**Background**

Growers with small, steep or wet fields cannot bring a tractor sprayer onto them. They need a battery-powered multi-rotor drone that carries spray liquid over the crop, lands for refilling and a fresh battery, and travels between fields on a pickup. We make farm-machinery components on our own tooling, and our dealers will repair the drones from stocked parts.

**Goals**

- Carry 20 kg of liquid in a 20 litre tank.
- Hover for 5 minutes from a full-tank take-off, landing with 20% charge.
- Total rotor thrust of at least 1.5 times the full weight.
- Deliver 20 L/min, with droplet size set in flight independently of flow.
- Show the remaining liquid to 0.5 kg.
- Sense obstacles ahead and behind, in dust and darkness, and hold its heading beside steel sheds.

**Constraints**

- Volume: 20,000 a year.
- Ready to fly, it fits a 3 m square. Packed, it passes a 900 mm doorway. One person packs it without tools, and it must not start unless fully deployed.
- At most 42 kg with battery and no liquid, for a two-person lift.
- It stands on a 5° slope at every stage of packing, with or without its battery.
- It takes the existing field battery: 52.2 V, 15.5 Ah, 6.6 kg, 250 × 120 × 188 mm plus handle. The contacts face down on one long side, and each short side has a latch notch.
- Filling opening at least 90 mm wide, with a strainer.
- A dealer replaces a damaged rotor unit without cutting or soldering.
- Rain, spray mist, fertiliser, hosing down, 0 to 45 °C.

Our shops and regular suppliers cover casting, forging, machining, presswork, tube and profile work, welding, plastics and rubber, composites, surface treatment, electronics assembly and the usual catalogue parts.

---

**What a full tank asks of the rotors**

The battery is given, so flight time depends on mass and rotor size. I budget 33 kg for the machine with its battery. With 20 kg of liquid that makes 53 kg, and I size for 54 kg: 54 × 9.81 / 4 = 132 N per rotor in hover.

I take four rotors of 1,270 mm. I expect each to hover at 1,830 rpm and 6.6 N m, which is 1.27 kW at the shaft and about 30 A from the pack. For the same thrust, power rises as the diameter shrinks: 900 mm rotors would draw 1.41 times as much and miss the 5 minutes, as the check shows. Larger rotors would need longer arms, because the front and rear tip circles are only about 65 mm apart.

A second rotor on each arm would let the machine survive a motor failure. With motors of this size, the extra stators and magnet rings alone add 4 × 1.23 = 4.9 kg, which breaks the 42 kg limit on my present tally. I stay with four, so a dead motor brings the aircraft down; whether the buyer takes that risk is still to be asked. The flight board therefore keeps it within 5 m of the ground and 7 m/s, and cuts the other three motors within 0.5 s of one failing. By then it has gone 3.5 m, and the fall of √(2 × 5 / 9.81) = 1.0 s carries it 7 m further. I more than double these 10.5 m, because it tips before the cut and falls further downhill: the board holds it at least 25 m inside the edge of a mapped area closed to people.

The controller stops at 2,500 rpm. Thrust there is 132.4 × (2,500 / 1,830)² ≈ 247 N and torque 12.3 N m. The motor gives 8 N m lasting and 16 N m peak, so it drives the blades directly.

Two 6902 bearings sit 26 mm apart between centres. In forward flight the rigid hub passes a pulsing moment that I estimate at 15 N m, so each bearing sees 15 / 0.026 ≈ 580 N, against a static rating of a little over 2 kN. A 15 mm hardened shaft carries the bell.

The blades are glass-filled nylon, 9 mm thick at the neck for stiffness in twist. That is too thick to pack in one shot, so a core is moulded first and the blade over it. I estimate freedom from flutter up to 2,900 rpm, still to be tested. The blades swing on their bolts, so they can lie along a folded arm.

**Four long arms beside one short body**

Each rotor axis stands 648 mm from its hinge. Arms that fold down would strike the ground, because the hinges are only about 410 and 530 mm up. Arms that fold flat along the body are longer than the 580 mm between front and rear hinges, so at one level they would collide.

I therefore let the rear arms rise 12° out of the frame's plane and the front arms fall 14°. Folded, their tubes pass about 115 mm apart between centres, rear above front. On a level frame the rotor hubs would then differ by 270 mm in height. Tilting the whole frame 12° nose-up brings them to about 554 and 561 mm. On each side the front arm must fold first. With both front arms folded and the battery out, I estimate that the aircraft would stand only on ground level within about 3°. One side is therefore packed before the other: right front, right rear, left front, left rear. It unfolds in reverse. Numbers on the arms, 1 to 4, must give the order; they aren't in the model yet.

At full thrust the hinge sees 247 × 0.648 = 160 N m. The root's two ears are 45 mm apart between centres, so each takes 3.5 kN on a 10 mm bolt. Over 6.5 mm of ear that is 54 MPa, which die-cast A380 carries: it yields at about 160 MPa, and its fatigue strength is about 140 MPa. The arm is a 42 × 38 mm carbon tube. Its weakest section is at the sensor holes just outside the root, where 131 N m gives about 62 MPa before the local rise at the holes. That peak has to be worked out and set against the strength that the tube's supplier warrants.

A screwed collar could lock the arm, but it can be left half tightened. I use a lever and link that pass dead centre by 2° and press the root's heel onto the fork. The rear rotors lean 16° about their arms, so thrust tries to fold them: 247 × sin 16° × 0.636 = 43 N m. With 12.3 N m of motor torque, over a 39.6 mm lever, the link carries 1.4 kN. Its M4 thread sees about 160 MPa, so it is hardened stainless. A sprung hook holds the lever shut. A Hall switch on the tube reads a magnet in the lever's nose, so it reports only an arm that is both open and latched.

**Frame, tank and battery**

Two extruded 24 × 70 mm side beams and three 42 × 48 mm cross beams form the frame. Six M5 fasteners hold each fork. With about 135 N m prying the plate over its upper edge, the lower three see about 0.85 kN each.

The tank hangs between the beams, towards the tail, and the battery sits ahead of it. The liquid's moment about the frame's middle is 20 × 0.11 = 2.2 kg m, and the battery returns 6.6 × 0.15 = 1.0 kg m. The nose equipment helps further.

The tank rests on three saddles over load cells. Two keepers reach into its side grooves with 2 mm of play, so they hold it down without spoiling the weighing. The battery slides down two guides until an acetal hook enters its notch.

The landing gear is two bent tube hoops. The rear legs rake back 100 mm below the knee, to keep the aircraft standing on level ground even if both front arms are folded first.

**Spraying and sensing**

Pressure nozzles tie droplet size to flow. A spinning disc sets it by its own speed, so each rotor has a 70 mm disc below it, about 330 mm under the blades. Two pumps, meant to give 12 L/min each, feed them through a two-channel meter. The pumps have magnetic couplings, so no shaft seal is wet.

One rotating radar sits on the nose and one on the rear crossbar, with stereo cameras to help. Heading comes from two satellite antennas 288 mm apart, because a compass would suffer beside steel sheds and 120 A of supply current.

**Wires that leave with the arm**

Two distribution boards each feed two arms. An arm's wires and 8 mm hose run inside its tube and pass the hinge beside the pivot bolt. At the body they end in two ring lugs, one plug and a push-in hose, and the grommet is slit. The boards lie in cast bases under moulded hoods with foam gaskets. Each speed controller sits in a finned case beside the tube, close to its motor.

**Making 20,000 a year**

These numbers pay for dies. Forks, roots, levers, controller cases and motor parts are die-cast A380, machined only at holes, seats and thrust faces. One motor-base half serves eight times per aircraft: two, face to face, clamp the tube, one carrying the motor and the other the atomizer. Bolts, pins and links are cold-headed. Brackets and hoods are moulded in glass-filled nylon, nose and tail covers in ASA. The tank is blown HDPE, with neck and pump housing welded on. Stators, magnet rings, pump motors, radar units, cameras, bearings and carbon tubes are bought.

Assembly starts with beams and forks, then guides, legs, load cells and boards. Arms are hung with their motors on and latched, then atomizers, covers, tank and blades follow. The battery drops in last.

**Check against the brief**

Mass: my tally of the pieces is about 36 kg, over the 33 kg budget, and wiring may add 1.2 kg. At 37.2 kg the 42 kg limit is met, but take-off mass becomes 57.2 kg instead of 54. Hover torque rises to 7.0 N m, still under 8.

Payload and tank: met, with about 21 litres to the brim. Thrust: missed, because of the supply. The rotors can give 4 × 247 / (57.2 × 9.81) = 1.76 times the weight. But 1.5 times already draws about 131 × 1.5^1.5 = 240 A, above the battery socket's 200 A, and 120 A through feed terminals rated at 85 A. It can only be a short burst, and is to be tested. Pumps and atomizers add 700 W, or 13 A, of which 10 A pass the rear feed. With a tenth in reserve, the socket must be rated for 1.1 × (240 + 13) = 278 A and the feed terminals for 1.1 × (120 + 10) = 143 A, with the draw capped there; the pack's own contacts and fuse, and the heat in the AWG8 feed wires, have to be checked for it. Hover: current rises to about 131 A, and 80% of 15.5 Ah lasts 5.7 minutes, met by calculation at nominal voltage and full capacity; 900 mm rotors would give 4.0. What the pack really yields at 131 A, above all at 0 °C, has to be measured before release.

Ready-to-fly size: about 2.72 × 2.60 m within 3 m square, met. Packed width: about 780 mm over the front arms' folded blades, for a 900 mm doorway, met. Packing by one person without tools: met, as a thumb frees each lever's hook with about 15 N and the rest swings by hand. Start lock: missed. The arms' switches report them open and latched, but nothing senses the blades, which spread as the rotors spin up. A sensor on each pod must find both blades spread before the motor may start; how it reads them at any rotor angle has to be worked out. Battery fit: met at the nominal 250 × 120 mm, as the guides leave 250.8 × 120.7 mm. Filling opening: about 108 mm at the strainer's mouth, against 90 mm, met. Arm replacement without cutting or soldering: met, with two lugs, a plug and a push-in hose to undo.

Standing on a 5° slope: met by calculation, if the arms fold in their order. Without battery the aircraft is about 30 kg, with its centre of mass near the frame's middle and less than 0.5 m up, so 5° shifts the load by 0.5 × tan 5° = 0.04 m. A front arm with its rotor is about 4.1 kg and moves 0.9 m back as it folds, which takes the centre of mass back 4.1 × 0.9 / 30 = 0.12 m. The rear feet reach 0.25 m back, and each rear arm brings it forward again before the next front arm folds. With one side folded it lies 2 × 4.1 × 0.39 / 30 = 0.11 m toward the other, and 0.12 m while the next arm swings past; the feet stand 0.21 m out. The battery only moves it about 0.03 m forward.

To be tested: 20 L/min (the meter's two channels pass 24 together), droplet control, weighing to 0.5 kg, obstacle sensing, heading, the cut-off after a dead motor, and resistance to heat, chemicals and hosing.

**Open points**

The model that follows has none of these changes yet, and each one holds up its release:

- supply current at 1.5 times thrust
- start lock for the blades
- folding order printed on the arms

design.py (build123d, millimetres) builds the pieces and their assembly, and ends with product, the parts list, where each made piece names the folder of its shop programs. Its other words: bodies: what moves as one, the first standing still; joins: how the copies of a body hold; joints: a tree, each at 0 in the pose drawn; stops: copies that meet at the end of a range; loops: pins that close a linkage; order: each copy with the way it comes from, and how far; show: about six seconds of the product at work; bends: pressed aside as the other moves; limbs: a latch, tab or flap that bends as part of its piece; carries: the load of its use; yearly: how many are made in a year; spec: the ratings, loads, sizes and flows of such a product; drives: what moves each axis; tools: tool points with their payload; balances: it walks, flies, swims or balances; harnesses: wires and cables with their ends, holds and runs, cut to length. Part 1 of 5:

FILE: design.py
"""Crop-spraying quadcopter with a 20 litre tank, four folding arms and four disc atomizers. The tail is at -y."""
import functools
import math
from collections import defaultdict, namedtuple

from build123d import *


# Loads: at 54 kg each rotor hovers at 133 N, 1830 rpm and 6.6 N m. At 2500 rpm it gives 247 N, which puts 160 N m on the hinge,
# 1.4 kN on a rear latch link and 3.4 kN on each blade's sleeve.
PEAK_THRUST = 247

# A machined hole. kind: "drill", "ream" or "tap"; thread: the tapped length of a blind hole.
Bore = namedtuple("Bore", "at along d depth kind thread", defaults=("drill", None))
PITCH = {3: 0.5, 4: 0.7, 5: 0.8, 8: 1.25}  # ISO 261 coarse
CLEAR = {3: 3.4, 4: 4.5, 5: 5.5}  # ISO 273 medium
PILOT, TAPPING_CLEAR = 2.8, 3.9  # for 3.5 mm thread-forming screws
DRAFT = 1.5
WALL = 2.5
INSIDE_R, ROOT_R = WALL / 2, 0.7  # in mouldings: between walls, and at the roots of ribs and bosses
SHUT_OFF = 4  # lean of the faces on which the halves of a mould meet
CUT, COMMON = Mode.SUBTRACT, Mode.INTERSECT
UP, DOWN = (0, 0, 1), (0, 0, -1)
BOTH = (1, -1)


def sin(degrees):
    return math.sin(math.radians(degrees))


def cos(degrees):
    return math.cos(math.radians(degrees))


def tan(degrees):
    return math.tan(math.radians(degrees))


def turned(point, degrees):
    x, y = point
    return x * cos(degrees) - y * sin(degrees), x * sin(degrees) + y * cos(degrees)


def circle_of(count, radius, first=0):
    return [turned((radius, 0), first + 360 * k / count) for k in range(count)]


def four(x, y):
    return [(x, y), (-x, y), (-x, -y), (x, -y)]


def oblong(x0, x1, y0, y1, radius=0):
    return [(x0, y0, radius), (x1, y0, radius), (x1, y1, radius), (x0, y1, radius)]


def centred(length, width, radius=0):
    return oblong(-length / 2, length / 2, -width / 2, width / 2, radius)


def left_and_right(corners):
    return corners + [(-c[0], *c[1:]) for c in reversed(corners)]


def near_and_far(corners):
    return corners + [(c[0], -c[1], *c[2:]) for c in reversed(corners)]


# ---------------------------------------------------------------- Frame: sizes from its middle, along its slope
FRAME_HEIGHT, FRAME_SLOPE = 474, 12
BEAM_X, BEAM_W, BEAM_H, BEAM_L, BEAM_WALL = 162, 24, 70, 704, 1.6
BEAM_R, EDGE_BREAK = 2, 0.3  # EDGE_BREAK: round the sawn ends
BEAM_SECTION = centred(BEAM_W, BEAM_H, BEAM_R)
TAPPED_WALL, TAP_DEPTH = 4.5, 7.5  # of the beams, where screws go into them
PORT_Z, BEAM_WEB, BOLT_CELL = 19, 1.6, 2.8  # the M5 bolts pass between two webs, which bear their heads and nuts
BEAM_CELLS = [oblong(BEAM_WALL - BEAM_W / 2, BEAM_W / 2 - BEAM_WALL, *sorted((s * low, s * high)), 1.5) for s in BOTH
              for low, high in ((BEAM_WEB / 2, PORT_Z - BOLT_CELL - BEAM_WEB), (PORT_Z - BOLT_CELL, PORT_Z + BOLT_CELL),
                                (PORT_Z + BOLT_CELL + BEAM_WEB, BEAM_H / 2 - (WALL if s > 0 else TAPPED_WALL)))]
BEAM_IN, BEAM_OUT = BEAM_X - BEAM_W / 2, BEAM_X + BEAM_W / 2
CROSS_W, CROSS_H = 42, 48
CROSS_TOP = CROSS_H / 2
END_BEAM_Y, MID_BEAM_Y = 310, 50
PORTS = four(16, PORT_Z)  # screw ports of the cross beams
CROSS_SECTION = centred(CROSS_W, CROSS_H, 4)
CROSS_VOID = near_and_far([(CROSS_W / 2 - TAPPED_WALL, 15, 1), (12, 15, 2.5), (12, CROSS_TOP - TAPPED_WALL, 1),
                           (-12, CROSS_TOP - TAPPED_WALL, 1), (-12, 15, 2.5), (-19, 15, 1)])
COVER_SCREW_X = 100
DUCT_Y, DUCT_L, DUCT_W, DUCT_H, DUCT_WALL, DUCT_SCREW = (-164, 164), 120, 24, 22, 1.5, 45
TIE_Y, TIE_X, TIE_H, TIE_FLOOR = (-242, -20, 242), 104, 7, 1.5  # cable tie mounts under the side beams and the middle beam

# ---------------------------------------------------------------- Arm hinge: sizes from the pivot
PIVOT_X, PIVOT_Y, PIVOT_D = 206, 290, 10
SWEEP, FOLD = 36, 120
RISE = {"rear": 12, "front": -14}  # of the arm, out of the frame's plane
ROLL = {"rear": 16, "front": -2}  # of the motor about the arm, toward the side that the arm folds to
FORK_BACK, FORK_FACE = BEAM_OUT - PIVOT_X, -26
FORK_PLATE = oblong(-58, 38, -34.5, 34.5, 4)
CHEEK_IN, CHEEK_OUT, CHEEK_STOCK, CHEEK_FOOT, KNUCKLE_R = 27, 33, 0.8, 1.5, 15
CABLE_WAY_Y, CABLE_WAY_D, BUNDLE_D = 20, 25, 15
FORK_BOLTS = [(30, s * PORT_Z) for s in BOTH]  # where the cheeks' pull meets the beam
EAR_IN, EAR_OUT, EAR_STOCK, EAR_MILLED, PIVOT_WASHER = 19.4, 25.9, 0.6, 22, 1
HEEL = [turned((FORK_FACE, y), SWEEP) for y in (-19, -26)]  # the flight stop, flat on the fork's face
SOCKET_X, SOCKET_D, SOCKET_L, SOCKET_FLOOR, GLUE_GAP, ROOT_SCREW = 42, 50, 72, 9, 0.1, 52
TUBE_D, TUBE_BORE, ARM_L = 42, 38, 607  # ARM_L: from the socket's foot to the motor's axis
LEVER_AT, LEVER_L, LINK_L, PAST_CENTRE = (28, -36), 76, 44, 2
LEVER_BOLT_D, LEVER_IN, LEVER_OUT, LEVER_NOSE_IN, LEVER_NOSE = 6, 9.5, 12.5, 4.8, 8.2
PIN_D, LUG_R, LUG_IN, LUG_OUT = 8, 7.5, 3.8, 8.8
LUG_AT = (LEVER_AT[0] + LEVER_L - LINK_L * cos(PAST_CENTRE), LEVER_AT[1] - LINK_L * sin(PAST_CENTRE))
LEVER_WEB = LUG_AT[1] - LEVER_AT[1] - LUG_R - 0.03  # the shut lever lies with its web on the root's lugs
LEVER_TIP, LEVER_FACE, MAGNET_X = 105, 7.5, 92
LEVER_PLAN = [(-7.5, 0, 6), (-6, -7.5, 5), (28, -12.2, 10), (92, -12.2, 10), (LEVER_TIP - 0.5, -14, 1), (LEVER_TIP, -10, 1.5), (97.5, -7.5, 4),
              (96.5, LEVER_FACE, 1.5), (-6, LEVER_FACE, 5)]
LEVER_SIDE = near_and_far([(LEVER_TIP + 4, 3.5), (MAGNET_X - 2, LEVER_NOSE, 10), (LEVER_L - 10, LEVER_NOSE, 10), (48, LEVER_OUT, 10), (-12, LEVER_OUT)])
# The collar with the lever's safety catch and the lock sensor, in the root's sizes
COLLAR_R, COLLAR_START, COLLAR_END, COLLAR_PINCH = 24, SOCKET_L + 0.5, 92.5, (86.5, 29)
LEAF_T, LEAF_END, HOOK_Y, HOOK_X, HOOK_Z, HOOK_W, LEAF_SWING = 2, -60, -50.6, 85.5, -20.5, 14, 12
SENSOR_X, SENSOR_ANGLE, SENSOR_STEM, SENSOR_TAIL, SENSOR_D, SENSOR_L = 76.5, 34, 4, 2.4, 6, 7
SENSOR_FOOT = TUBE_BORE / 2 - 3.5 - COLLAR_R
LINK_HEX, LINK_BODY, LINK_END = 6, 10, 26.5
RUNNING = 0.04  # off a pin that turns in a reamed hole

# Shouldered bolts: head across, head height, key, shoulder, its length, thread, whole length, the cone at the shoulder's end
Bolt = namedtuple("Bolt", "head high key d grip thread length cone", defaults=(0,))
BOLT_FLOAT = 0.3  # the nuts (8 and 2 N m) draw their washers onto the shoulders, and leave fork and lever this end play
PIVOT_BOLT = Bolt(17, 5, 6, PIVOT_D - RUNNING, 2 * CHEEK_OUT + BOLT_FLOAT, 8, 80)
LEVER_BOLT = Bolt(10, 3.5, 4, LEVER_BOLT_D - RUNNING, 2 * LEVER_OUT + BOLT_FLOAT, 5, 34.5)
BLADE_BOLT_D = 10
BLADE_BOLT = Bolt(17, 4, 6, BLADE_BOLT_D - RUNNING, 19, 8, 31.5, 0.5)
WASHERS = {8: (8.4, 16, 1.6), 5: (5.3, 10, 1)}  # ISO 7089

# ---------------------------------------------------------------- Motor pod: sizes from where arm and motor axes cross
SLIT, SLEEVE_R, SLEEVE_END, TUBE_END = 0.5, 24, -232, -60
CUP_R, DECK, DECK_T, FLANGE_TOP, FLANGE_Y = 50, 27, 3.5, 5.5, 34
CLAMP_X, CLAMP_Y, PEG_X, PEG_D = (-107.5, -182.5), 29, -145, 6
DECK_HOLE, LEAD_X, LEAD_HOLE = 24, 38, 14
VENT, VENT_PLANES = oblong(33, 45, -15, 15, 5.5), [Plane.XY.rotated((0, 0, angle)) for angle in range(45, 360, 90)]  # for cooling air
RIB_X = -152.5
FLANGE_PLAN = near_and_far([(TUBE_END + 4, SLEEVE_R - 1.5), (CLAMP_X[0] + 12, FLANGE_Y, 20), (CLAMP_X[1] - 40, FLANGE_Y, 6)])
LEAD_WINDOW, LEAD_WINDOW_ANGLE, LEAD_WINDOW_H, LEAD_WINDOW_R = oblong(36, 62, -16, 16, 8.5), 121, 16, 7  # for the controller's leads
WEB_AT, WEB_FAN, WEB_L, WEB_T, WEB_ROOT = (-43, 21.8), 8, 53, 4.6, 0.8  # two webs carry the sleeve's walls on under the deck
WEB_SIDE = [(-8, -1), (5, -1), (19, 13, 22), (36, 13, 30), (WEB_L + 1, 22), (WEB_L + 1, DECK), (-8, DECK)]  # arched over the leads
HUB_SCREWS, GUARD_SCREWS = circle_of(4, 26, 45), [(0, 41), (0, -41)]
SHAFT_D, BEARING_D, BEARING_W, BEARING_PRESS = 15, 28, 7, 0.02  # bearing 6902 in an N7 seat
HUB_FLANGE_R, HUB_FLANGE_TOP, HUB_LIP, HUB_TOP, HUB_LIP_R = 30.5, 33, 60, 63, 12
STATOR_D, STATOR_BORE, STACK_FOOT, STACK = 100, 40, 39, 28
BELL_R, BELL_FOOT, BELL_TOP, YOKE_D, BELL_BOSS_TOP = 60, 38, 75, 114, 82
BELL_HAUNCH_R, BELL_HAUNCH_T = 35, 4  # the crown thickens toward the boss
SHAFT_FOOT, SHAFT_PRESS, SHAFT_SLIP, SHAFT_HEAD_D, SHAFT_HEAD = 23.5, 0.03, 0.02, 19, 2
WAVE_GAP, WAVE_T = 1.5, 0.3  # room for the wave washer that preloads the bearings
BELL_BOSS_FOOT = HUB_LIP + WAVE_GAP
CIRCLIP_GROOVE, CIRCLIP_T = 14.3, 1  # DIN 471, 15 x 1
PLATE_R, PLATE_TOP, TOWER_R, PLATE_SCREWS = 75, 80, 24, circle_of(4, 29, 45)
BLADE_PIVOT, BLADE_Z, EYE_R, EYE_T, EYE_D, BLADE_WASHER, BLADE_WASHER_D, CLAMP_T = 42, 95, 17, 10, 14, 1, 30, 6
CUSHION, CUSHION_SQUEEZED = 2, 1.6  # the rubber washer that gives the blade its drag
BLADE_SEAT, CLAMP_FOOT = BLADE_Z - EYE_T / 2 - BLADE_WASHER - CUSHION_SQUEEZED, BLADE_Z + EYE_T / 2 + BLADE_WASHER
TOWER_TOP, SEAT_STOCK = CLAMP_FOOT - 0.3, 0.4  # the clamp lies on the two sleeves only
BLADE_SLEEVE_L = 16
BLADE_SLEEVE, SLEEVE_FOOT = (BLADE_BOLT_D + 0.1, EYE_D - RUNNING, BLADE_SLEEVE_L), CLAMP_FOOT - BLADE_SLEEVE_L
BLADE_PIVOTS = [(s * BLADE_PIVOT, 0) for s in BOTH]
PLATE_BRIDGE_W, PLATE_BRIDGE_H = 26, 3  # it ties the blades' bosses to the tower
ROTOR_D = 1270
# Blade stations: distance from the pivot, chord, thickness, pitch, rise, camber.
# Damp and warm (G = 1.5 GPa) the blade is free of flutter to 2900 rpm and of divergence to 3400; the controller stops at 2500.
BLADE_ROWS = [(4, 26, 9, 0, 0, 0), (22, 30, 9, 0, 0, 0), (45, 34, 9, 3, 0, 0.5), (75, 46, 9, 10, 0.5, 1.5), (110, 63, 8.8, 13, 1, 2.5),
              (150, 70, 8.5, 12.5, 2, 3), (220, 67, 8, 11.5, 3, 3), (320, 56, 6.8, 10, 5, 2.4), (430, 43, 5.2, 8.5, 7, 1.8), (530, 32, 3.6, 7.5, 9, 1.2),
              (ROTOR_D / 2 - BLADE_PIVOT, 20, 2.2, 7, 10, 0.6)]
CORE_R, CORE_TOP, CORE_END, CORE_FRONT, CORE_BACK, CORE_NECK = 14.2, 0.4, 425, 0.06, 0.68, 0.92  # the blade's first shot, by shares of the chord
BLADE_EDGE = 0.7  # land of the leading and trailing edges
ROTOR_ANGLE = {"rear right": 36, "rear left": -36, "front right": -83, "front left": -69}  # as parked, from the arm
BLADE_ANGLES = {"rear right": (-5, -17), "rear left": (-3, 15), "front right": (0, 0), "front left": (0, 0)}  # as parked, from the clamp
BLADE_SWING = {"Anticlockwise": (-111.5, 116.5), "Clockwise": (-116.5, 111.5)}
GUARD_PLAN = near_and_far([(92, 28, 55), (48, 65, 55), (-26, 65, 40), (-57, 27, 40)])
GUARD_CROWN = near_and_far([(64, 26, 58), (26, 61, 58), (-23, 61, 44), (-55, 25, 44)])
GUARD_TOP, GUARD_DEPTH, GUARD_SEAT = 37, 50, 31
ESC_X, ESC_Y, ESC_L, ESC_W, ESC_H, ESC_FLOOR = -145, 40, 140, 64, 22, 2.5
ESC_PLAN, ESC_LID_SCREWS = centred(ESC_L, ESC_W, 5), four(64, 26)
FIN_COUNT, FIN_PITCH = 9, 15
ESC_BOARD, ESC_BOARD_X, ESC_BOARD_Z, ESC_BOARD_HOLES = (110, 54), -3, 6, four(51, 23)
ESC_WIRE_Y, ESC_WIRE_Z, ESC_WIRE_D, GASKET_T, GASKET_SQUEEZED = 9, 14, 11, 2, 1.3
ESC_STOP_D, ESC_STOP_TOP = 6, ESC_H + GASKET_SQUEEZED  # the lid is screwed down on four stops
ESC_NOTCH = left_and_right([(17, 6, 3), (19, ESC_H)])
BOARD_T, VOLTS, HOVER_AMPS, PHASE_AMPS = 1.6, 52.2, 30, 33

# ---------------------------------------------------------------- Atomizer, in the pod's sizes
NECK_D, NECK_END, NECK_PEG_Z = 28, -104, -96
STALK_SIDE = [(18, -74, 3), (18, -100, 20), (-2, -160, 6), (-53, -160, 4), (-53, -140, 22), (-18, -86, 6), (-18, -74, 3)]
STALK_HALF, STALK_SCREWS, STALK_WALL = 18, [(2.5, -124), (-7, -152), (-27, -113)], 2.2
SPINNER_X, SPINNER_D, SPINNER_TOP, SPINNER_PEG_Z, SPINNER_FOOT = -31, 48, -138, -147, -200
INLET_Z, INLET_RISE, INLET_L, RING_FOOT, BARB_D, BARB_BORE = -213, 40, 14, -224, 6, 4
DISC_D, DISC_Z, DISC_SHAFT, DISC_FLAT, DISC_SHAFT_END = 70, -234, 6, 2.5, -232
SPINNER_SCREWS = [(0, 11), (0, -11)]
VALVE_AT, VALVE_LEAN, VALVE_L, HOSE_D, HOSE_BEND = (26, 0, -110), 8, 40, 9, 30
VALVE = Plane(VALVE_AT, x_dir=(0, 1, 0), z_dir=(sin(VALVE_LEAN), 0, cos(VALVE_LEAN)))  # at its inlet
INLET = Plane((SPINNER_D / 2, 0, INLET_Z), x_dir=(0, 1, 0), z_dir=(cos(INLET_RISE), 0, sin(INLET_RISE)))  # the feed ring's barb

# ---------------------------------------------------------------- Landing gear and radars
LEG_D, LEG_WALL, LEG_BEND, LEG_Y, SPLAY, LEG_TOP, KNEE, ARCH = 25, 1.5, 56, 315, 8, 6, 235, 60
REAR_KNEE, REAR_RAKE = 222, 100  # the rear legs rake back below the knee, so that the aircraft stands with only its front arms folded
ARCH_CORNERS = (-95, 5, 105, 205)  # along the skid
FOOT_D, FOOT_L, FOOT_AT = 31, 50, (-229, 262)
MOUNT_DEPTH, MOUNT_D, MOUNT_T, MOUNT_SCREWS, MOUNT_BOLT = 48, 33, 4, (-30.5, -21.5, 21.5, 30.5), 30
BAR_D, BAR_WALL, BAR_Z, BAR_GAP, BAR_BOLT = 18, 1.5, -198, 15, 38
TEE_X = BEAM_X + (-BAR_Z - BEAM_H / 2) * tan(SPLAY)
TEE_BOLTS, TEE_WEB, TEE_SEAT = [(20.5 + s * 17 * tan(SPLAY), s * 17) for s in BOTH], 4.5, 12.5
RADAR_D, RADAR_BASE, RADAR_L, RADAR_HUB_D, RADAR_HUB, RADAR_PLUG, RADAR_PLUG_L = 94, 10, 116, 60, 22, 16, 24
RADAR_SCREWS, RADAR_UNIT_SCREWS = circle_of(3, 38, 30), [(15, -6), (-15, -6)]
REAR_RADAR_X, RADAR_DROP, BRACKET_T, EYE_W, PIP_D, PINCH_UP, PINCH_HALF = -66, 61, 4, 12, 12, 16, 6
CRADLE_Y, CRADLE_T, CRADLE_R, CRADLE_BOLTS, CRADLE_FOOT = 86, 13, 25, 11, 4
BEAD_R, BEAD_L, BEAD_X = 4.5, 12, 5  # rubber beads that snap shut behind the folded arm

# ---------------------------------------------------------------- Covers, in the frame's sizes
COVER_NOTCH_Y, COVER_NOTCH_Z, TRAY_HALF, TRAY_EDGE = 355, 41, 142, 290
TAIL_PLAN = left_and_right([(118, -402, 20), (177, -384, 8), (193, -334, 10), (168, -266, 8)])
TAIL_RIM, TAIL_TOP, TAIL_ARCH = -14, 49, 4
NOSE_PLAN = left_and_right([(180, 250, 16), (186, 345, 40), (168, 470, 20), (105, 520, 20)])
NOSE_SHOULDER = left_and_right([(175, -116, 16), (173, -45, 40), (130, 92, 20), (88, 128, 20)])
NOSE_RIM, NOSE_FRONT, PEDESTAL = 20, 520, 5
NOSE_DECK = Plane((0, 370, 86), x_dir=(1, 0, 0), z_dir=(0, sin(FRAME_SLOPE), cos(FRAME_SLOPE)))  # level when the aircraft stands
POST_AT, POST_H, POST_SCREWS = [(s * 144, -78) for s in BOTH], 37, [(0, 16), (0, -16)]
STANDOFF_L, NOSE_POST_Y = 60, 440
LENS_X, LENS_D, CAMERA_SCREW_X, UNIT_BACK, UNIT_H = 55, 16, 25, 24, 22
FRONT_VIEW = Plane((0, NOSE_FRONT, NOSE_RIM), x_dir=(-1, 0, 0), z_dir=(0, 1, 0))
LAMP_VIEWS = [Plane((s * 136.5, 495, NOSE_RIM), x_dir=(-63, s * 50, 0), z_dir=(s * 50, 63, 0)) for s in BOTH]
DOWN_CAMERA_Y, PILOT_Y, PILOT_SCREW_X, PILOT_DROP = 425, 465, 12, 24
RADIO_AT, RADIO_SCREWS, RADIO_L, RADIO_H = (-103.5, 392), [(0, 16), (0, -16)], 56, 16

# ---------------------------------------------------------------- Sealed modules: two for distribution, one for flight, one for spraying
MODULE_L, MODULE_W, MODULE_RIM, MODULE_BOARD = 138, 68, 10, (132, 62)
MODULE_PLAN, MODULE_SCREWS = centred(MODULE_L, MODULE_W, 6), [(s * x, y) for s in BOTH for x, y in ((60, -26), (34, 4))]
MODULE_PROPS, HOOD_SCREWS = [(0, -29.5), *((x, 29.5) for x in (-44, 0, 44))], four(73, 28)
MODULE_EAR, MODULE_EAR_T, SPRAY_MODULE_Y, HUB_Z = 76, 3, 60, -11
FOAM_T, FOAM_SQUEEZED, FOAM_GRIP, HOOD_H, HOOD_STEP, SOCKET_Y = 2, 1.4, 0.2, 17, 12, 21
HOOD_FOOT, HOOD_EAR = MODULE_RIM + FOAM_SQUEEZED, 4  # HOOD_EAR: round each of its screws
HOOD_PLAN = left_and_right([(MODULE_L / 2, -MODULE_W / 2, 6), (MODULE_L / 2, HOOD_STEP, 3.5)])
HOOD_ROOM = left_and_right([(MODULE_L / 2 - WALL, WALL - MODULE_W / 2, 3.5), (MODULE_L / 2 - WALL, HOOD_STEP - WALL, 2)])
SOCKET_BODY = {2: (8.1, 7), 4: (8.4, 11), 6: (12.8, 9.8), 8: (12.5, 11.8), "SMA": (7, 7)}  # JST JWPF (latched, IPX7) by its pins, and a sealed SMA
SOCKETS = {  # kind and place along the board's edge
    "Distribution": {"J1": (8, 56), "J2": (8, -56), "J3": (8, 12), "J4": (4, -12), "J5": (4, 34), "J6": (6, -34)},
    "Flight": {"J1": (8, 14), "J2": (4, -18), "J3": (4, -4), "J4": (4, 32), "J5": (2, 47), "J6": (2, -47), "J7": ("SMA", 60), "J8": ("SMA", -60), "J9": (4, -32)},
    "Spray": {"J1": (8, -54), "J2": (8, 0), "J3": (6, 18), "J4": (6, -18), "J5": (4, 36), "J6": (4, -36)}}
TERMINAL_W, TERMINAL_H, TERMINAL_PITCH, TERMINAL_BACK, LUG_T = 10, 6.3, 14, 20, 1
TERMINAL_PINS = [(4.43 * i, 4.43 * j) for i in (-1, 0, 1) for j in (-1, 0, 1) if i or j]  # Wuerth REDCUBE 74650094
# Where pairs of power wires leave a distribution module: middle of the wall, and the way out in degrees from +y
POWER_PORTS = {"feed": (0, (WALL - MODULE_W) / 2, 180), "A": ((MODULE_L - WALL) / 2, -6.5, -90), "B": ((WALL - MODULE_L) / 2, -6.5, 90)}
TERMINALS = {port: [tuple(Vector(x, y) + turned((s * TERMINAL_PITCH / 2, -TERMINAL_BACK), way))[:2] for s in BOTH] for port, (x, y, way) in POWER_PORTS.items()}
WIRE_SEAL_W, WIRE_SEAL_H, WIRE_SEAL_SQUEEZE, WIRE_SEAL_BORE = 26, 6.4, 0.7, {"Arm": 5.2, "Feed": 6.1}  # for AWG10 and AWG8
POWER_Z = HOOD_FOOT + WIRE_SEAL_H - WIRE_SEAL_SQUEEZE
INERTIAL_AT, INERTIAL_W = (0, -20.5), 18
BREATHER_AT, BREATHER_HOLE, BREATHER_D, BREATHER_T = (-25, -12), 8, 14, 0.3  # in the flight hood's roof

# ---------------------------------------------------------------- Tank, pumps and battery, in the frame's sizes
TANK_WALL, TANK_Y, TANK_UNDER, TANK_TOP, TANK_SUMP, TANK_SEAT = 2.5, -62, 54, 178, -112, 62
# Levels of the tank's head and belly: height, half width, rear, front, and the corners' cut across and along
TANK_HEAD = [(TANK_UNDER, 140, -280, 68, 50, 22), (98, 180, -277, 75, 72, 30), (156, 173, -258, 74, 70, 29), (TANK_TOP, 155, -244, 64, 58, 24)]
TANK_BELLY = [(TANK_SUMP, 42, -104, -20, 12, 12), (-58, 142, -222, 20, 30, 30), (80, 144, -225, 22, 30, 30)]
FILLER_D, FILLER_TOP, CAP_D, CAP_H, CAP_THREAD, CAP_PITCH, OUTLET_D = 130, 197, 150, 18, 14, 3, 25
FILLER_L, FILLER_BORE, FILLER_SPIGOT, CAP_RELIEF = 18, 121, 14, 1.5 * CAP_PITCH
CAP_TOOTH = 0.54 * CAP_PITCH  # height of an inside thread
STRAINER_D, STRAINER_DEPTH = 110, FILLER_L + FILLER_SPIGOT - 2
ELEMENT_FOOT_D, ELEMENT_PRESS, ELEMENT_WELL = 41, 0.09, 2  # the sump strainer's seat in its cap
CAP_SEAT, CAP_GASKET, CAP_GASKET_SQUEEZED = 0.15, 2, 1.6
CELL_REACH, CELL_H, CELL_SCREWS, CELL_X, SADDLE_L, SADDLE_W = 58, 14, (-7, 7), 32, 56, 22
KEEPER_Y, KEEPER_L, KEEPER_T, KEEPER_TIP, KEEPER_SCREW, KEEPER_PLAY = -53, 48, 4, 136, 15, 2
CAP_TOP, VENT_STEM, VENT_HOLE, VENT_HOLES = 12, 4, 2.5, circle_of(6, 5.5)  # 29 mm2 let 24 L/min of air in at 0.3 kPa
SUMP_D, SUMP_TOP, SUMP_WAIST, SUMP_FOOT, SUMP_THREAD_D, SUMP_THREAD = 50, 44, 14, -54, 56, 11  # from the pumps' axis
VOLUTE_D, VOLUTE_BACK, VOLUTE_FACE, PUMP_EAR, PUMP_L = 52, 33, 52, 32.6, 58  # the volute's wall keeps the nuts from turning
PUMP_FLANGE, IMPELLER_AT, IMPELLER_H, PUMP_SHAFT_END = 5, -8, 10, -15.5
SPOUT_X, SPOUT_Z, SPOUT_D, SPOUT_END, METER_BACK, METER_FRONT, METER_HALF = 39, 18, 14, 48, 36, 76, 56
BATTERY_HALF, BATTERY_REAR, BATTERY_FRONT, BATTERY_FOOT, BATTERY_TOP, HANDLE_TOP = 125, 104, 224, -50, 138, 177
BATTERY_Y = (BATTERY_REAR + BATTERY_FRONT) / 2
GUIDE_BOLTS, GUIDE_T, GUIDE_DEPTH = [(s * 28, 0) for s in BOTH], 3, BEAM_IN - BATTERY_HALF
CATCH_Z, CATCH_DEPTH, CATCH_W, CATCH_T, CATCH_SEAT, CATCH_ROOT = 88, 4, 52, 2.8, 17, 26  # the battery's latch
CATCH_SCREWS = [(14, 9), (-14, 9), (0, -14)]
SOCKET_SCREWS = four(44, 10)  # of the battery socket

# ---------------------------------------------------------------- Machined holes
SIDE_BEAM_HOLES = [
    *(Bore((BEAM_W / 2, y, z), (-1, 0, 0), d, BEAM_W + 1) for y, z, d in [
        *((at + y, z, CLEAR[5]) for at in (-END_BEAM_Y, MID_BEAM_Y, END_BEAM_Y) for y, z in PORTS),
        *((s * (PIVOT_Y - y), z, CLEAR[5]) for s in BOTH for y, z in FORK_BOLTS),
        *((s * (PIVOT_Y - CABLE_WAY_Y), 0, CABLE_WAY_D) for s in BOTH),
        *((s * CRADLE_Y + t * CRADLE_BOLTS, 0, CLEAR[4]) for s in BOTH for t in BOTH),
        *((BATTERY_Y + y, z, CLEAR[4]) for y, z in GUIDE_BOLTS)]),
    *(Bore((0, y, -BEAM_H / 2), UP, 4, TAP_DEPTH, "tap")
      for y in [*(s * LEG_Y + v for s in BOTH for v in MOUNT_SCREWS), *(y + s * DUCT_SCREW for y in DUCT_Y for s in BOTH),
                *(KEEPER_Y + s * KEEPER_SCREW for s in BOTH), *TIE_Y])]
PORT_HOLES = [Bore((s * BEAM_IN, y, z), (-s, 0, 0), 5, 21, "tap", 18) for s in BOTH for y, z in PORTS]
END_BEAM_HOLES = [
    *PORT_HOLES,
    *(Bore((s * MODULE_EAR, CROSS_W / 2, HUB_Z), (0, -1, 0), 4, TAP_DEPTH, "tap") for s in BOTH),
    *(Bore((s * COVER_SCREW_X, 0, t * CROSS_TOP), (0, 0, -t), 4, TAP_DEPTH, "tap") for s in BOTH for t in BOTH),
    *(Bore((x, y, CROSS_TOP), DOWN, 4, TAP_DEPTH, "tap") for x, y in [*((s * MODULE_EAR, 0) for s in BOTH), *((0, y) for y in CELL_SCREWS)])]
MIDDLE_BEAM_HOLES = [
    *PORT_HOLES,
    *(Bore((x, CROSS_W / 2, z), (0, -1, 0), 4, TAP_DEPTH, "tap") for x, z in SOCKET_SCREWS),
    *(Bore((s * CELL_X + x, 0, CROSS_TOP), DOWN, 4, TAP_DEPTH, "tap") for s in BOTH for x in CELL_SCREWS),
    *(Bore((x, y, -CROSS_TOP), UP, 4, TAP_DEPTH, "tap") for x, y in [*((s * MODULE_EAR, SPRAY_MODULE_Y - MID_BEAM_Y) for s in BOTH), (-TIE_X, 0)])]
DUCT_HOLES = [Bore((0, s * DUCT_SCREW, z), (0, 0, way), d, 3) for s in BOTH for z, way, d in ((0, -1, CLEAR[4]), (-DUCT_H, 1, 9))]
FORK_LEVER_AT = turned(LEVER_AT, -SWEEP)
FORK_SCREWS = [(PIVOT_Y - END_BEAM_Y + y, z) for y, z in PORTS]
FORK_HOLES = [Bore((0, 0, CHEEK_OUT), DOWN, PIVOT_D, 2 * CHEEK_OUT + 2, "ream"),
              Bore((*FORK_LEVER_AT, LUG_OUT), DOWN, LEVER_BOLT_D, 2 * LUG_OUT + 2, "ream")]
LEVER_HOLES = [*(Bore((x, 0, half), DOWN, d, 2 * half + 2, "ream") for x, d, half in ((0, LEVER_BOLT_D, LEVER_OUT), (LEVER_L, PIN_D, LEVER_NOSE))),
               Bore((MAGNET_X, LEVER_FACE, 0), (0, -1, 0), 4.1, 2.1)]
PIN_HOLES = [Bore((PIN_D / 2, 0, 0), (-1, 0, 0), 4, PIN_D + 3, "tap")]
BASE_HOLES = [*(Bore((x, -CLAMP_Y, SLIT), UP, 4, 8, "tap") for x in CLAMP_X), *(Bore((*at, DECK), DOWN, 3, 6, "tap") for at in GUARD_SCREWS)]
HUB_HOLES = [Bore((*at, DECK), UP, 4, 9, "tap") for at in HUB_SCREWS]
BELL_HOLES = [Bore((*at, BELL_TOP), DOWN, 4, 10, "tap") for at in PLATE_SCREWS]
PLATE_HOLES = [Bore((*at, SLEEVE_FOOT), DOWN, BLADE_BOLT.thread, 16, "tap") for at in BLADE_PIVOTS]
CLAMP_HOLES = [Bore((*at, CLAMP_FOOT + CLAMP_T), DOWN, BLADE_BOLT_D, CLAMP_T + 2, "ream") for at in BLADE_PIVOTS]
ESC_TAB_T = 4
ESC_BOARD_SCREWS = [(ESC_BOARD_X + x, y) for x, y in ESC_BOARD_HOLES]
ESC_HOLES = [*(Bore((*at, ESC_STOP_TOP), DOWN, 3, 10.5, "tap", 9) for at in ESC_LID_SCREWS),
             *(Bore((*at, ESC_BOARD_Z), DOWN, 3, 6.5, "tap", 5.5) for at in ESC_BOARD_SCREWS),
             *(Bore((x - ESC_X, -FLANGE_TOP - ESC_TAB_T, CLAMP_Y - ESC_Y), (0, 1, 0), CLEAR[4], 5) for x in CLAMP_X),
             Bore((-ESC_L / 2, 0, 13), (1, 0, 0), 8, 4)]
MODULE_HOLES = [*(Bore((*at, MODULE_RIM - BOARD_T), DOWN, 3, 6.5, "tap", 5.5) for at in MODULE_SCREWS),
                *(Bore((*at, HOOD_FOOT), DOWN, 3, HOOD_FOOT + 2, "tap") for at in HOOD_SCREWS)]
NECK_HOLES = [Bore((0, NECK_D / 2 + 1, NECK_PEG_Z), (0, -1, 0), PEG_D, NECK_D + 3)]
SPINNER_HOLES = [Bore((0, NECK_D / 2 + 1, SPINNER_PEG_Z), (0, -1, 0), PEG_D, NECK_D + 3)]
FEED_RING_HOLES = [Bore(tuple(INLET.offset(INLET_L).origin), tuple(-INLET.z_dir), BARB_BORE, INLET_L + 8)]
MOUNT_SEAT = Plane.XY.rotated((0, SPLAY, 0))
MOUNT_HOLES = [*(Bore((0, y, 0), tuple(-MOUNT_SEAT.z_dir), CLEAR[4], MOUNT_T + 1) for y in MOUNT_SCREWS),
               Bore((0, MOUNT_D / 2, -MOUNT_BOLT), (0, -1, 0), CLEAR[4], MOUNT_D + 1)]
BAR_HALF = round(TEE_X - BAR_GAP)
BAR_HOLES = [Bore((s * (TEE_X - BAR_BOLT), BAR_D / 2, 0), (0, -1, 0), CLEAR[4], BAR_D + 1) for s in BOTH]
PINCH_HOLES = [Bore((PINCH_HALF, RADAR_DROP + PINCH_UP, EYE_W / 2), (-1, 0, 0), CLEAR[4], 2 * PINCH_HALF + 1),
               Bore((0, RADAR_DROP, EYE_W), DOWN, BAR_D, EYE_W + 1)]
CRADLE_HOLES = [Bore((0, 0, s * CRADLE_BOLTS), (1, 0, 0), CLEAR[4], CRADLE_FOOT + 1) for s in BOTH]
TANK_HOLES = [Bore((0, TANK_Y, TANK_SUMP), UP, OUTLET_D, 4)]


# ================================================================ Features. Each works on the part that is being built.
def outline(corners, inset=0.0):
    """A face in XY through corners (x, y, radius), with its sides moved inward by inset."""
    points = [Vector(c[0], c[1]) for c in corners]
    hand = math.copysign(1, sum(a.cross(b).Z for a, b in zip(points, points[1:] + points[:1])))
    rounds = []
    for k, corner in enumerate(corners):
        come, go = (points[k] - points[k - 1]).normalized(), (points[(k + 1) % len(points)] - points[k]).normalized()
        tip = points[k] + Vector(0, 0, hand).cross(come + go) * (inset / (1 + come.dot(go)))
        radius = corner[2] if len(corner) > 2 else 0
        radius = radius and max(radius - inset * math.copysign(1, come.cross(go).Z * hand), 0.3)
        reach = radius * tan(come.get_angle(go) / 2)
        rounds.append((tip - come * reach, come, tip + go * reach))
    edges = []
    for (start, come, end), following in zip(rounds, rounds[1:] + rounds[:1]):
        if (end - start).length > 1e-6:
            edges.append(Edge.make_tangent_arc(start, come, end))
        if (following[0] - end).length > 1e-6:
            edges.append(Edge.make_line(end, following[0]))
    return Face(Wire(edges))


def round_end(a, centre, radius, b):
    """Corners of a lug that runs from a, anticlockwise round a circle, to b."""
    def touch(point, hand):
        dx, dy = point[0] - centre[0], point[1] - centre[1]
        return math.degrees(math.atan2(dy, dx) + hand * math.acos(radius / math.hypot(dx, dy)))
    first = touch(a, 1)
    half = (touch(b, -1) - first) % 360 / 2
    x, y = turned((radius / cos(half), 0), first + half)
    return [a, (centre[0] + x, centre[1] + y, radius), b]


def prism(corners, z0, z1, on=Plane.XY, mode=Mode.ADD, inset=0.0):
    extrude(on.offset(z0) * outline(corners, inset), z1 - z0, dir=on.z_dir, mode=mode)


def tiers(corners, levels, on=Plane.XY, mode=Mode.ADD):
    """One outline lofted through levels (height, inset)."""
    loft([on.offset(z) * outline(corners, inset) for z, inset in levels], ruled=True, mode=mode)


def pad(corners, z0, z1, on=Plane.XY, mode=Mode.ADD, draft=DRAFT, inset=0.0):
    """A drafted pad or pocket: full size at z0, narrower at z1."""
    tiers(corners, [(z0, inset), (z1, inset + abs(z1 - z0) * tan(draft))], on, mode)


def pocket(corners, mouth, floor, radius=INSIDE_R, **taper):
    """The room in a moulded box: drafted, and rounded where the walls meet the floor."""
    with BuildPart() as room:
        pad(corners, mouth, floor, **taper)
        fillet(room.edges().filter_by_position(Axis.Z, floor - 0.01, floor + 0.01), radius)
    return room.part


def blended_loft(sections, reach):
    """A ruled loft with its creases rounded: each blend reaches that far to either side of its section."""
    def poles(edge):
        handle = (edge @ 1 - edge @ 0).length / 3 / cos((edge % 0).get_angle(edge % 1) / 4) ** 2
        return [edge @ 0, edge @ 0 + (edge % 0) * handle, edge @ 1 - (edge % 1) * handle, edge @ 1]

    def toward(row, other):
        return [a + (b - a).normalized() * reach for a, b in zip(row, other)]

    patches, sides = [], list(zip(*([poles(edge) for edge in section.edges()] for section in sections)))
    for rows in sides:
        start = rows[0]
        for before, row, after in zip(rows, rows[1:], rows[2:]):
            blend = [toward(row, before), row, toward(row, after)]
            patches += [[start, blend[0]], blend]
            start = blend[-1]
        patches.append([start, rows[-1]])
    ends = [Face(Wire([Edge.make_bezier(*rows[k]) for rows in sides])) for k in (0, -1)]
    add(Solid(Shell([Face.make_bezier_surface(patch) for patch in patches] + ends)).fix())


def spin(profile, at=((0, 0),), on=Plane.XY, mode=Mode.ADD):
    """A profile (radius, height, fillet) revolved at each of the places."""
    solid = Solid.revolve(Plane.XZ * outline(profile), 360, Axis.Z)
    add([on.location * Pos(x, y) * solid for x, y in at], mode=mode)


def boss(d, z0, z1, at=((0, 0),), on=Plane.XY, mode=Mode.ADD, draft=DRAFT):
    """A drafted boss or cored hole: d across at z0, narrower at z1."""
    spin([(0, z0), (d / 2, z0), (d / 2 - abs(z1 - z0) * tan(draft), z1), (0, z1)], at, on, mode)


def rod(d, z0, z1, at=((0, 0),), on=Plane.XY, mode=Mode.ADD):
    boss(d, z0, z1, at, on, mode, draft=0)


def rooted_boss(d, floor, top, at, on=Plane.XY, draft=1):
    """A moulded boss that grows out of a floor with a round root."""
    sunk, foot = (floor + math.copysign(depth, floor - top) for depth in (0.05, 1))
    spin([(0, foot), (d / 2 + 1, foot), (d / 2 + 1, sunk), (d / 2, sunk, ROOT_R), (d / 2 - abs(top - floor) * tan(draft), top), (0, top)], at, on)


def pilots(mouth, floor, at, on=Plane.XY):
    """Cored holes for thread-forming screws."""
    boss(PILOT + 0.12, mouth, floor, at, on, CUT, draft=0.6)


def hexagon(across_flats):
    return circle_of(6, across_flats / 2 / cos(30))


def machine(holes):
    """Drilled, reamed and tapped holes, each with the drill's point."""
    for hole in holes:
        r = (hole.d - PITCH[hole.d] if hole.kind == "tap" else hole.d) / 2
        side = [(hole.d / 2, hole.thread), (r, hole.thread), (r, hole.depth)] if hole.thread else [(hole.d / 2, hole.depth)]
        spin([(0, -0.5), (hole.d / 2, -0.5), *side, (0, hole.depth + r / tan(59))], on=Plane(hole.at, z_dir=hole.along), mode=CUT)


def wells(places, floor, mouth, skin):
    """Screw wells that sink from a cover's skin to a floor, whose far face is at that height."""
    way, flare = math.copysign(1, mouth - floor), abs(mouth - floor) * tan(DRAFT)
    with BuildPart() as towers:
        spin([(0, floor), (7.5, floor, 1.5), (7.5 + flare, mouth), (0, mouth)], places)
        add(skin, mode=COMMON)
    add(towers.part)
    fillet(edges(Select.NEW), ROOT_R)
    seat = floor + way * WALL
    spin([(0, floor - way), (CLEAR[4] / 2, floor - way), (CLEAR[4] / 2, seat), (5.2, seat, 0.6), (5.2 + flare, mouth), (0, mouth)], places, mode=CUT)


# ================================================================ Frame
def make_side_beam():
    with BuildPart() as beam:
        prism(BEAM_SECTION, -BEAM_L / 2, BEAM_L / 2, Plane.XZ)
        chamfer(beam.faces().filter_by(Plane.XZ).edges(), EDGE_BREAK)
        for cell in BEAM_CELLS:
            prism(cell, -BEAM_L / 2, BEAM_L / 2, Plane.XZ, CUT)
        machine(SIDE_BEAM_HOLES)
    return beam.part


def cross_beam(holes):
    with BuildPart() as beam:
        prism(CROSS_SECTION, -BEAM_IN, BEAM_IN, Plane.YZ)
        prism(CROSS_VOID, -BEAM_IN, BEAM_IN, Plane.YZ, CUT)
        rod(5 - PITCH[5], -BEAM_IN, BEAM_IN, PORTS, Plane.YZ, CUT)
        machine(holes)
    return beam.part


def make_end_beam():
    return cross_beam(END_BEAM_HOLES)


def make_middle_beam():
    return cross_beam(MIDDLE_BEAM_HOLES)


DUCT_SECTION = oblong(-DUCT_W / 2, DUCT_W / 2, -DUCT_H, 0, 4)


def make_cable_duct():
    with BuildPart() as duct:
        prism(DUCT_SECTION, -DUCT_L / 2, DUCT_L / 2, Plane.XZ)
        prism(DUCT_SECTION, -DUCT_L / 2, DUCT_L / 2, Plane.XZ, CUT, DUCT_WALL)
        machine(DUCT_HOLES)
    return duct.part


def make_cable_seal():
    """A grommet in the side beam's inner wall, which grips the arm's harness. Its skirt lines the way out through beam and fork.
    It is slit and comes off the harness, whose lugs and plug then pass the beam: an arm is changed with its wires on."""
    r, bore, half = CABLE_WAY_D / 2, BUNDLE_D / 2, BEAM_WALL / 2
    mouth = half - BEAM_W + FORK_BACK - FORK_FACE
    with BuildPart() as seal:
        spin([(bore + 1, -3), (r - 1.8, -3), (r - 1.4, mouth), (r - 0.5, mouth), (r - 0.1, -3), (r + 0.8, -half - 0.4), (r + 0.8, -half), (r, -half),
              (r, half), (r + 3, half), (r + 3, 3), (bore + 1, 3), (bore, 1.5), (bore, -1.5)])
        for s in BOTH:  # the lip is notched for the beam's web
            prism(oblong(s * (r - 0.3), s * (r + 1), -2.4, 2.4), -3.2, -half, mode=CUT)
        pad(oblong(-0.8, 0.8, 0, r + 5), mouth, 3, mode=CUT, draft=0.5)
    return seal.part


PLUG_T = 8


def make_tube_plug():
    """Grips the harness in the tube's outer end and keeps the spray out."""
    r, bore, half = TUBE_BORE / 2, BUNDLE_D / 2, PLUG_T / 2
    with BuildPart() as plug:
        spin([(bore + 2, -half), (r - 1, -half), (r + 0.4, 1.5 - half), (r + 0.6, half), (bore + 2, half), (bore, 1.5), (bore, -1.5)])
    return plug.part


def claw_centre(rise):
    along = (PIVOT_Y + CRADLE_Y) / sin(FOLD - SWEEP)
    back = TUBE_D / 2 / sin(FOLD - SWEEP) + CRADLE_T / 2 * (1 / tan(FOLD - SWEEP) - tan(DRAFT))
    return along * cos(FOLD - SWEEP) - FORK_BACK - back - 1.2 + CRADLE_R, (along - SOCKET_X) * tan(rise)


def cradle(rise):
    """A ribbed claw on the side beam, in which the folded arm of that rise comes to rest."""
    (x, z), r, lip, tip = claw_centre(rise), CRADLE_R, 9, BEAD_X + 2 * BEAD_R
    claw = [(x + tip, z - r - lip, 4), (x + tip, z - r, 4), (x - r, z - r, r - 0.1), (x - r, z + r, r - 0.1), (x + tip, z + r, 4), (x + tip, z + r + lip, 4)]
    if rise > 0:
        side = [(0, -16), (14, -16, 6), (x - 20, z - r - lip - 6, 10), *claw, (14, z + r + lip, 8), (0, 36)]
    else:
        side = [(0, -36), (x - r - 16, z - r - lip, 22), *claw, (x - 24, z + r + lip, 8), (16, 16, 6), (0, 16)]
    rib = 2.7
    hollow = [(max(out, CRADLE_FOOT - rib), *rest) for out, *rest in side]
    with BuildPart() as part:
        for s in BOTH:
            pad(side, 0, s * CRADLE_T / 2)
            add(pocket(hollow, s * CRADLE_T / 2, s * WALL / 2, ROOT_R, inset=rib), mode=CUT)
        for s in BOTH:
            pad(oblong(0, CRADLE_FOOT, -13, 13), 0, s * (CRADLE_BOLTS + 6), draft=0.6)
    return part.part


def make_upper_cradle(machined=True):
    with BuildPart() as part:
        add(cradle(RISE["rear"]))
        machine(CRADLE_HOLES * machined)
    return part.part


def make_lower_cradle(machined=True):
    with BuildPart() as part:
        add(cradle(RISE["front"]))
        machine(CRADLE_HOLES * machined)
    return part.part


def make_cradle_bead():
    with BuildPart() as bead:
        rod(2 * BEAD_R, -BEAD_L / 2, BEAD_L / 2)
        split(bisect_by=Plane.XZ, keep=Keep.BOTTOM)
    return bead.part


# ================================================================ Arm hinge and latch
def make_hinge_fork(machined=True):
    def ribs(plan, z0, z1, draft):
        with BuildPart() as pair:
            for s in BOTH:
                pad(oblong(-70, 50, s * z0, s * z1), FORK_FACE, KNUCKLE_R + 1, Plane.YZ, draft=draft)
            prism(plan, -40, 40, mode=COMMON)
        return pair.part

    with BuildPart() as fork:
        pad(FORK_PLATE, FORK_BACK, FORK_FACE, Plane.YZ)
        add(ribs(round_end((FORK_FACE, -40), (0, 0), KNUCKLE_R, (FORK_FACE, 33)), CHEEK_IN - CHEEK_STOCK, CHEEK_OUT + CHEEK_STOCK, 0.8))
        add(ribs(round_end((FORK_FACE, -57), FORK_LEVER_AT, LUG_R, (FORK_FACE, -24)), 2.8, LUG_OUT, 1))
        boss(CABLE_WAY_D + 1, FORK_FACE, FORK_BACK, [(CABLE_WAY_Y, 0)], Plane.YZ, CUT, draft=5)
        boss(CLEAR[5] + 0.4, FORK_FACE, FORK_BACK, FORK_SCREWS + FORK_BOLTS, Plane.YZ, CUT, draft=2)
        if machined:
            for s in BOTH:
                for z0, z1 in ((CHEEK_IN - 2, CHEEK_IN), (CHEEK_OUT, CHEEK_OUT + 2)):
                    prism(oblong(FORK_FACE + CHEEK_FOOT, 20, -60, 40), s * z0, s * z1, mode=CUT)
            machine(FORK_HOLES)
    return fork.part


def hinge_plane(rise):
    """The plane in which the arm folds, with the pivot as its origin, as seen from the arm's own axis."""
    return Plane(Rot(0, rise, 0) * Pos(-SOCKET_X, 0, 0))


def root_angles(corner):
    """Rise and roll in the root's own sizes: the front right and rear left hinges lie upside down."""
    end = corner.split()[0]
    upright = 1 if corner in ("rear right", "front left") else -1
    return RISE[end] * upright, -ROLL[end] * upright, upright


def root_holes(corner):
    rise, roll, _ = root_angles(corner)
    hinge = hinge_plane(rise)
    place = lambda *point: tuple(hinge.from_local_coords(point))
    outward = [Vector(0, -s * sin(roll), s * cos(roll)) for s in BOTH]
    return [Bore(place(0, 0, EAR_OUT), tuple(-hinge.z_dir), PIVOT_D, 2 * EAR_OUT + 2, "ream"),
            Bore(place(*LUG_AT, LUG_OUT), tuple(-hinge.z_dir), PIN_D, 2 * LUG_OUT + 2, "ream"),
            *(Bore(tuple(Vector(ROOT_SCREW, 0, 0) + way * SOCKET_D / 2), tuple(-way), 4, 7, "tap") for way in outward)]

def arm_root(corner, machined):
    hinge = hinge_plane(root_angles(corner)[0])
    side = Plane(hinge.origin, x_dir=hinge.x_dir, z_dir=(0, -1, 0))
    clevis = near_and_far([(SOCKET_X + 3, EAR_OUT + EAR_STOCK, 2), (-20, EAR_OUT + EAR_STOCK), (-20, EAR_IN), (SOCKET_X - 3, EAR_IN, 3)])
    plan = [(SOCKET_X + 5, -25), (SOCKET_X + 5, 25), *round_end((SOCKET_X - 3, 25), (0, 0), KNUCKLE_R, HEEL[0]), HEEL[1], (6, -33, 10)]
    with BuildPart() as ears:
        for s in BOTH:
            pad(clevis, 0, s * 38, side, draft=0.7)
        prism(plan, -30, 30, hinge, COMMON)
    with BuildPart() as lugs:
        for s in BOTH:
            pad(oblong(30, 90, s * LUG_IN, s * LUG_OUT), 15, 47, side, draft=1)
        prism(round_end((44, -15), LUG_AT, LUG_R, (80, -15)), -10, 10, hinge, COMMON)
    with BuildPart() as root:
        spin([(0, -10), (SOCKET_D / 2 - 1, -10), (SOCKET_D / 2, 16), (SOCKET_D / 2, SOCKET_L - 8), (SOCKET_D / 2 - 1.5, SOCKET_L), (0, SOCKET_L)], on=Plane.YZ)
        prism(oblong(0, SOCKET_X, -30, 30), -40, 40, hinge, CUT)
        add([ears.part, lugs.part])
        add(root_core(), mode=CUT)
        if machined:
            r = TUBE_D / 2 + GLUE_GAP
            spin([(0, SOCKET_FLOOR), (r, SOCKET_FLOOR), (r, SOCKET_L - 0.6), (r + 0.6, SOCKET_L), (0, SOCKET_L)], on=Plane.YZ, mode=CUT)
            for s in BOTH:  # thrust faces
                prism(oblong(-30, EAR_MILLED, -45, 45), s * EAR_OUT, s * (EAR_OUT + 2), hinge, CUT)
            machine(root_holes(corner))
    return root.part


def root_core():
    """The socket and the cable way behind it, as cast."""
    with BuildPart() as core:
        spin([(0, -9), (18.2, -9), (18.9, SOCKET_FLOOR + 0.4), (20, SOCKET_FLOOR + 0.4), (20.85, SOCKET_L), (0, SOCKET_L)], on=Plane.YZ)
    return core.part


def make_rear_right_root(machined=True):
    return arm_root("rear right", machined)


def make_rear_left_root(machined=True):
    return arm_root("rear left", machined)


def make_front_right_root(machined=True):
    return arm_root("front right", machined)


def make_front_left_root(machined=True):
    return arm_root("front left", machined)


def lever_room():
    with BuildPart() as room:
        pad(near_and_far([(MAGNET_X - 4, LEVER_NOSE_IN, 2), (LEVER_L - 10, LEVER_NOSE_IN, 10), (47.5, LEVER_IN, 10), (-12, LEVER_IN)]), -9.5, -LEVER_WEB, Plane.XZ)
        pad(oblong(-12, 31.5, -LEVER_IN, LEVER_IN), -9.5, 16, Plane.XZ)
    return room.part


def make_latch_lever(machined=True):
    """It narrows toward its tip, so that the link's pin spans little."""
    with BuildPart() as lever:
        for s in BOTH:
            pad(LEVER_SIDE, 0, s * 16, Plane.XZ)
        prism(LEVER_PLAN, -LEVER_OUT - 1, LEVER_OUT + 1, mode=COMMON)
        add(lever_room(), mode=CUT)
        pad(oblong(MAGNET_X - 1.5, MAGNET_X + 2.5, -3.5, 3.5, 1.5), 16, 0, Plane.XZ, CUT)  # cores the nose out
        machine(LEVER_HOLES * machined)
    return lever.part


def sensor_seat(hand):
    """On the collar, under the magnet in the shut lever's nose. hand: 1 on the right arms, -1 on the left."""
    way = Vector(0, -cos(SENSOR_ANGLE), -hand * sin(SENSOR_ANGLE))
    return Plane(Vector(SENSOR_X, 0, 0) + way * COLLAR_R, x_dir=(1, 0, 0), z_dir=way)


def collar_holes(hand):
    seat = sensor_seat(hand)
    return [Bore((*COLLAR_PINCH, PINCH_HALF), DOWN, CLEAR[4], 2 * PINCH_HALF + 1), Bore(tuple(seat.origin), tuple(-seat.z_dir), SENSOR_STEM, 5)]


def make_right_catch_collar(machined=True):
    """Clamped on the tube. The closing lever pushes the leaf aside, whose hook then snaps over its tip; a thumb frees it with about 15 N."""
    low, high, face = HOOK_Z - HOOK_W / 2, HOOK_Z + HOOK_W / 2, COLLAR_END - LEAF_T
    with BuildPart() as collar:
        pad([(LEAF_END, high + 1, 2), (LEAF_END, low - 1, 2), (HOOK_Y + 3, low - 1, 10), (-12, -16), (-19, -2), (HOOK_Y + 3, high + 1, 10)], COLLAR_END, face, Plane.YZ)
        pad(oblong(LEAF_END + 1, HOOK_Y, low, high), face, HOOK_X, Plane.YZ, draft=0.6)
        prism([(face, LEAF_END + 1), (HOOK_X, HOOK_Y - 1), (HOOK_X, LEAF_END + 1)], low, high, mode=CUT)
        boss(2 * COLLAR_R + 0.3, COLLAR_END, COLLAR_START, on=Plane.YZ, draft=0.6)
        pad(oblong(0, COLLAR_PINCH[1] + 5.5, -PINCH_HALF, PINCH_HALF, 2), COLLAR_END, COLLAR_PINCH[0] - 6, Plane.YZ, draft=0.6)
        boss(TUBE_D, COLLAR_START, COLLAR_END, on=Plane.YZ, mode=CUT, draft=-0.6)
        pad(oblong(0, 40, -1.6, 1.6), COLLAR_START, COLLAR_END, Plane.YZ, CUT)
        machine(collar_holes(1) * machined)
    return collar.part


def make_left_catch_collar(machined=True):
    return mirror(make_right_catch_collar(machined), Plane.XY)


def make_latch_link():
    """Right-hand M4 at one end, left-hand at the other: turning the hexagon sets the latch's preload."""
    half = [(3.5, LINK_BODY / 2 - 0.8), (2, LINK_BODY / 2), (2, LINK_END - 0.5), (1.5, LINK_END), (0, LINK_END)]
    with BuildPart() as link:
        spin([(r, -z) for r, z in reversed(half)] + half)
        prism(hexagon(LINK_HEX), -LINK_END, LINK_END, mode=COMMON)
    return link.part


def pin_profile(half):
    r = (PIN_D - RUNNING) / 2
    return [(0, -half), (r - 0.5, -half), (r, 0.5 - half), (r, half - 0.5), (r - 0.5, half), (0, half)]


def cross_pin(half):
    with BuildPart() as pin:
        spin(pin_profile(half))
        machine(PIN_HOLES)
    return pin.part


def make_lever_pin():
    return cross_pin(LEVER_NOSE)


def make_root_pin():
    return cross_pin(LUG_OUT - 0.3)


def bolt_profile(bolt, shank):
    """From the tip to the head, with the threaded end at that diameter."""
    neck = (bolt.thread - 0.65 * PITCH[bolt.thread]) / 2
    start = bolt.grip + bolt.cone + PITCH[bolt.thread]
    thread = [(shank / 2, -start), (neck, -start)] if shank / 2 > neck else []
    return [(0, -bolt.length), (neck - 0.4, -bolt.length), (shank / 2, shank / 2 - neck + 0.4 - bolt.length), *thread,
            (neck, -bolt.grip - bolt.cone), (bolt.d / 2, -bolt.grip), (bolt.d / 2, 0), (bolt.head / 2, 0),
            (bolt.head / 2, bolt.high - 1), (bolt.head / 2 - 1, bolt.high), (0, bolt.high)]


def shouldered_bolt(bolt):
    with BuildPart() as part:
        spin(bolt_profile(bolt, bolt.thread))
        prism(hexagon(bolt.key), 1, bolt.high, mode=CUT)
    return part.part


def make_pivot_bolt():
    return shouldered_bolt(PIVOT_BOLT)


def make_lever_bolt():
    return shouldered_bolt(LEVER_BOLT)


def make_blade_bolt():
    return shouldered_bolt(BLADE_BOLT)


# ================================================================ Motor and rotor
def vents(z0, z1, plan=VENT):
    """Four slots by which the rotor plate draws air up through both guards, both decks and the stator."""
    with BuildPart() as slots:
        for plane in VENT_PLANES:
            pad(plan, z1, z0, plane, draft=-DRAFT)
    return slots.part


def base_webs():
    with BuildPart() as webs:
        for s in BOTH:
            foot = Plane((WEB_AT[0], s * WEB_AT[1]), x_dir=turned((1, 0), s * WEB_FAN))
            with BuildPart():
                pad(oblong(-10, WEB_L, -WEB_T / 2, WEB_T / 2, 2), DECK, -1, foot, draft=2)
                prism(WEB_SIDE, -WEB_T, WEB_T, Plane(foot.origin, foot.x_dir, -foot.y_dir), COMMON)
    return webs.part


def base_vents():
    with BuildPart() as slots:
        add(vents(DECK - DECK_T - 2, DECK))
        add(base_webs(), mode=CUT)
        fillet([edge for edge in slots.edges(Select.NEW) if abs((edge % 0.5).Z) > 0.9], 1.5)
    return slots.part


def base_room():
    with BuildPart() as room:
        spin([(0, 0), (CUP_R - 2.5, 0), (CUP_R - 3.3, DECK - DECK_T, 3), (0, DECK - DECK_T)])
        add(base_webs(), mode=CUT)
        fillet([edge for edge in room.edges(Select.NEW) if edge.center().Z > SLIT], WEB_ROOT)
        spin([(0, SLEEVE_END - 1), (TUBE_D / 2, SLEEVE_END - 1), (TUBE_D / 2, TUBE_END), (TUBE_BORE / 2 + 0.5, TUBE_END + 1), (TUBE_BORE / 2 + 0.5, -30), (0, -30)], on=Plane.YZ)
        for s in BOTH:
            add(pocket(LEAD_WINDOW, 0, LEAD_WINDOW_H, LEAD_WINDOW_R, on=Plane.XY.rotated((0, 0, s * LEAD_WINDOW_ANGLE)), draft=3))
    return room.part
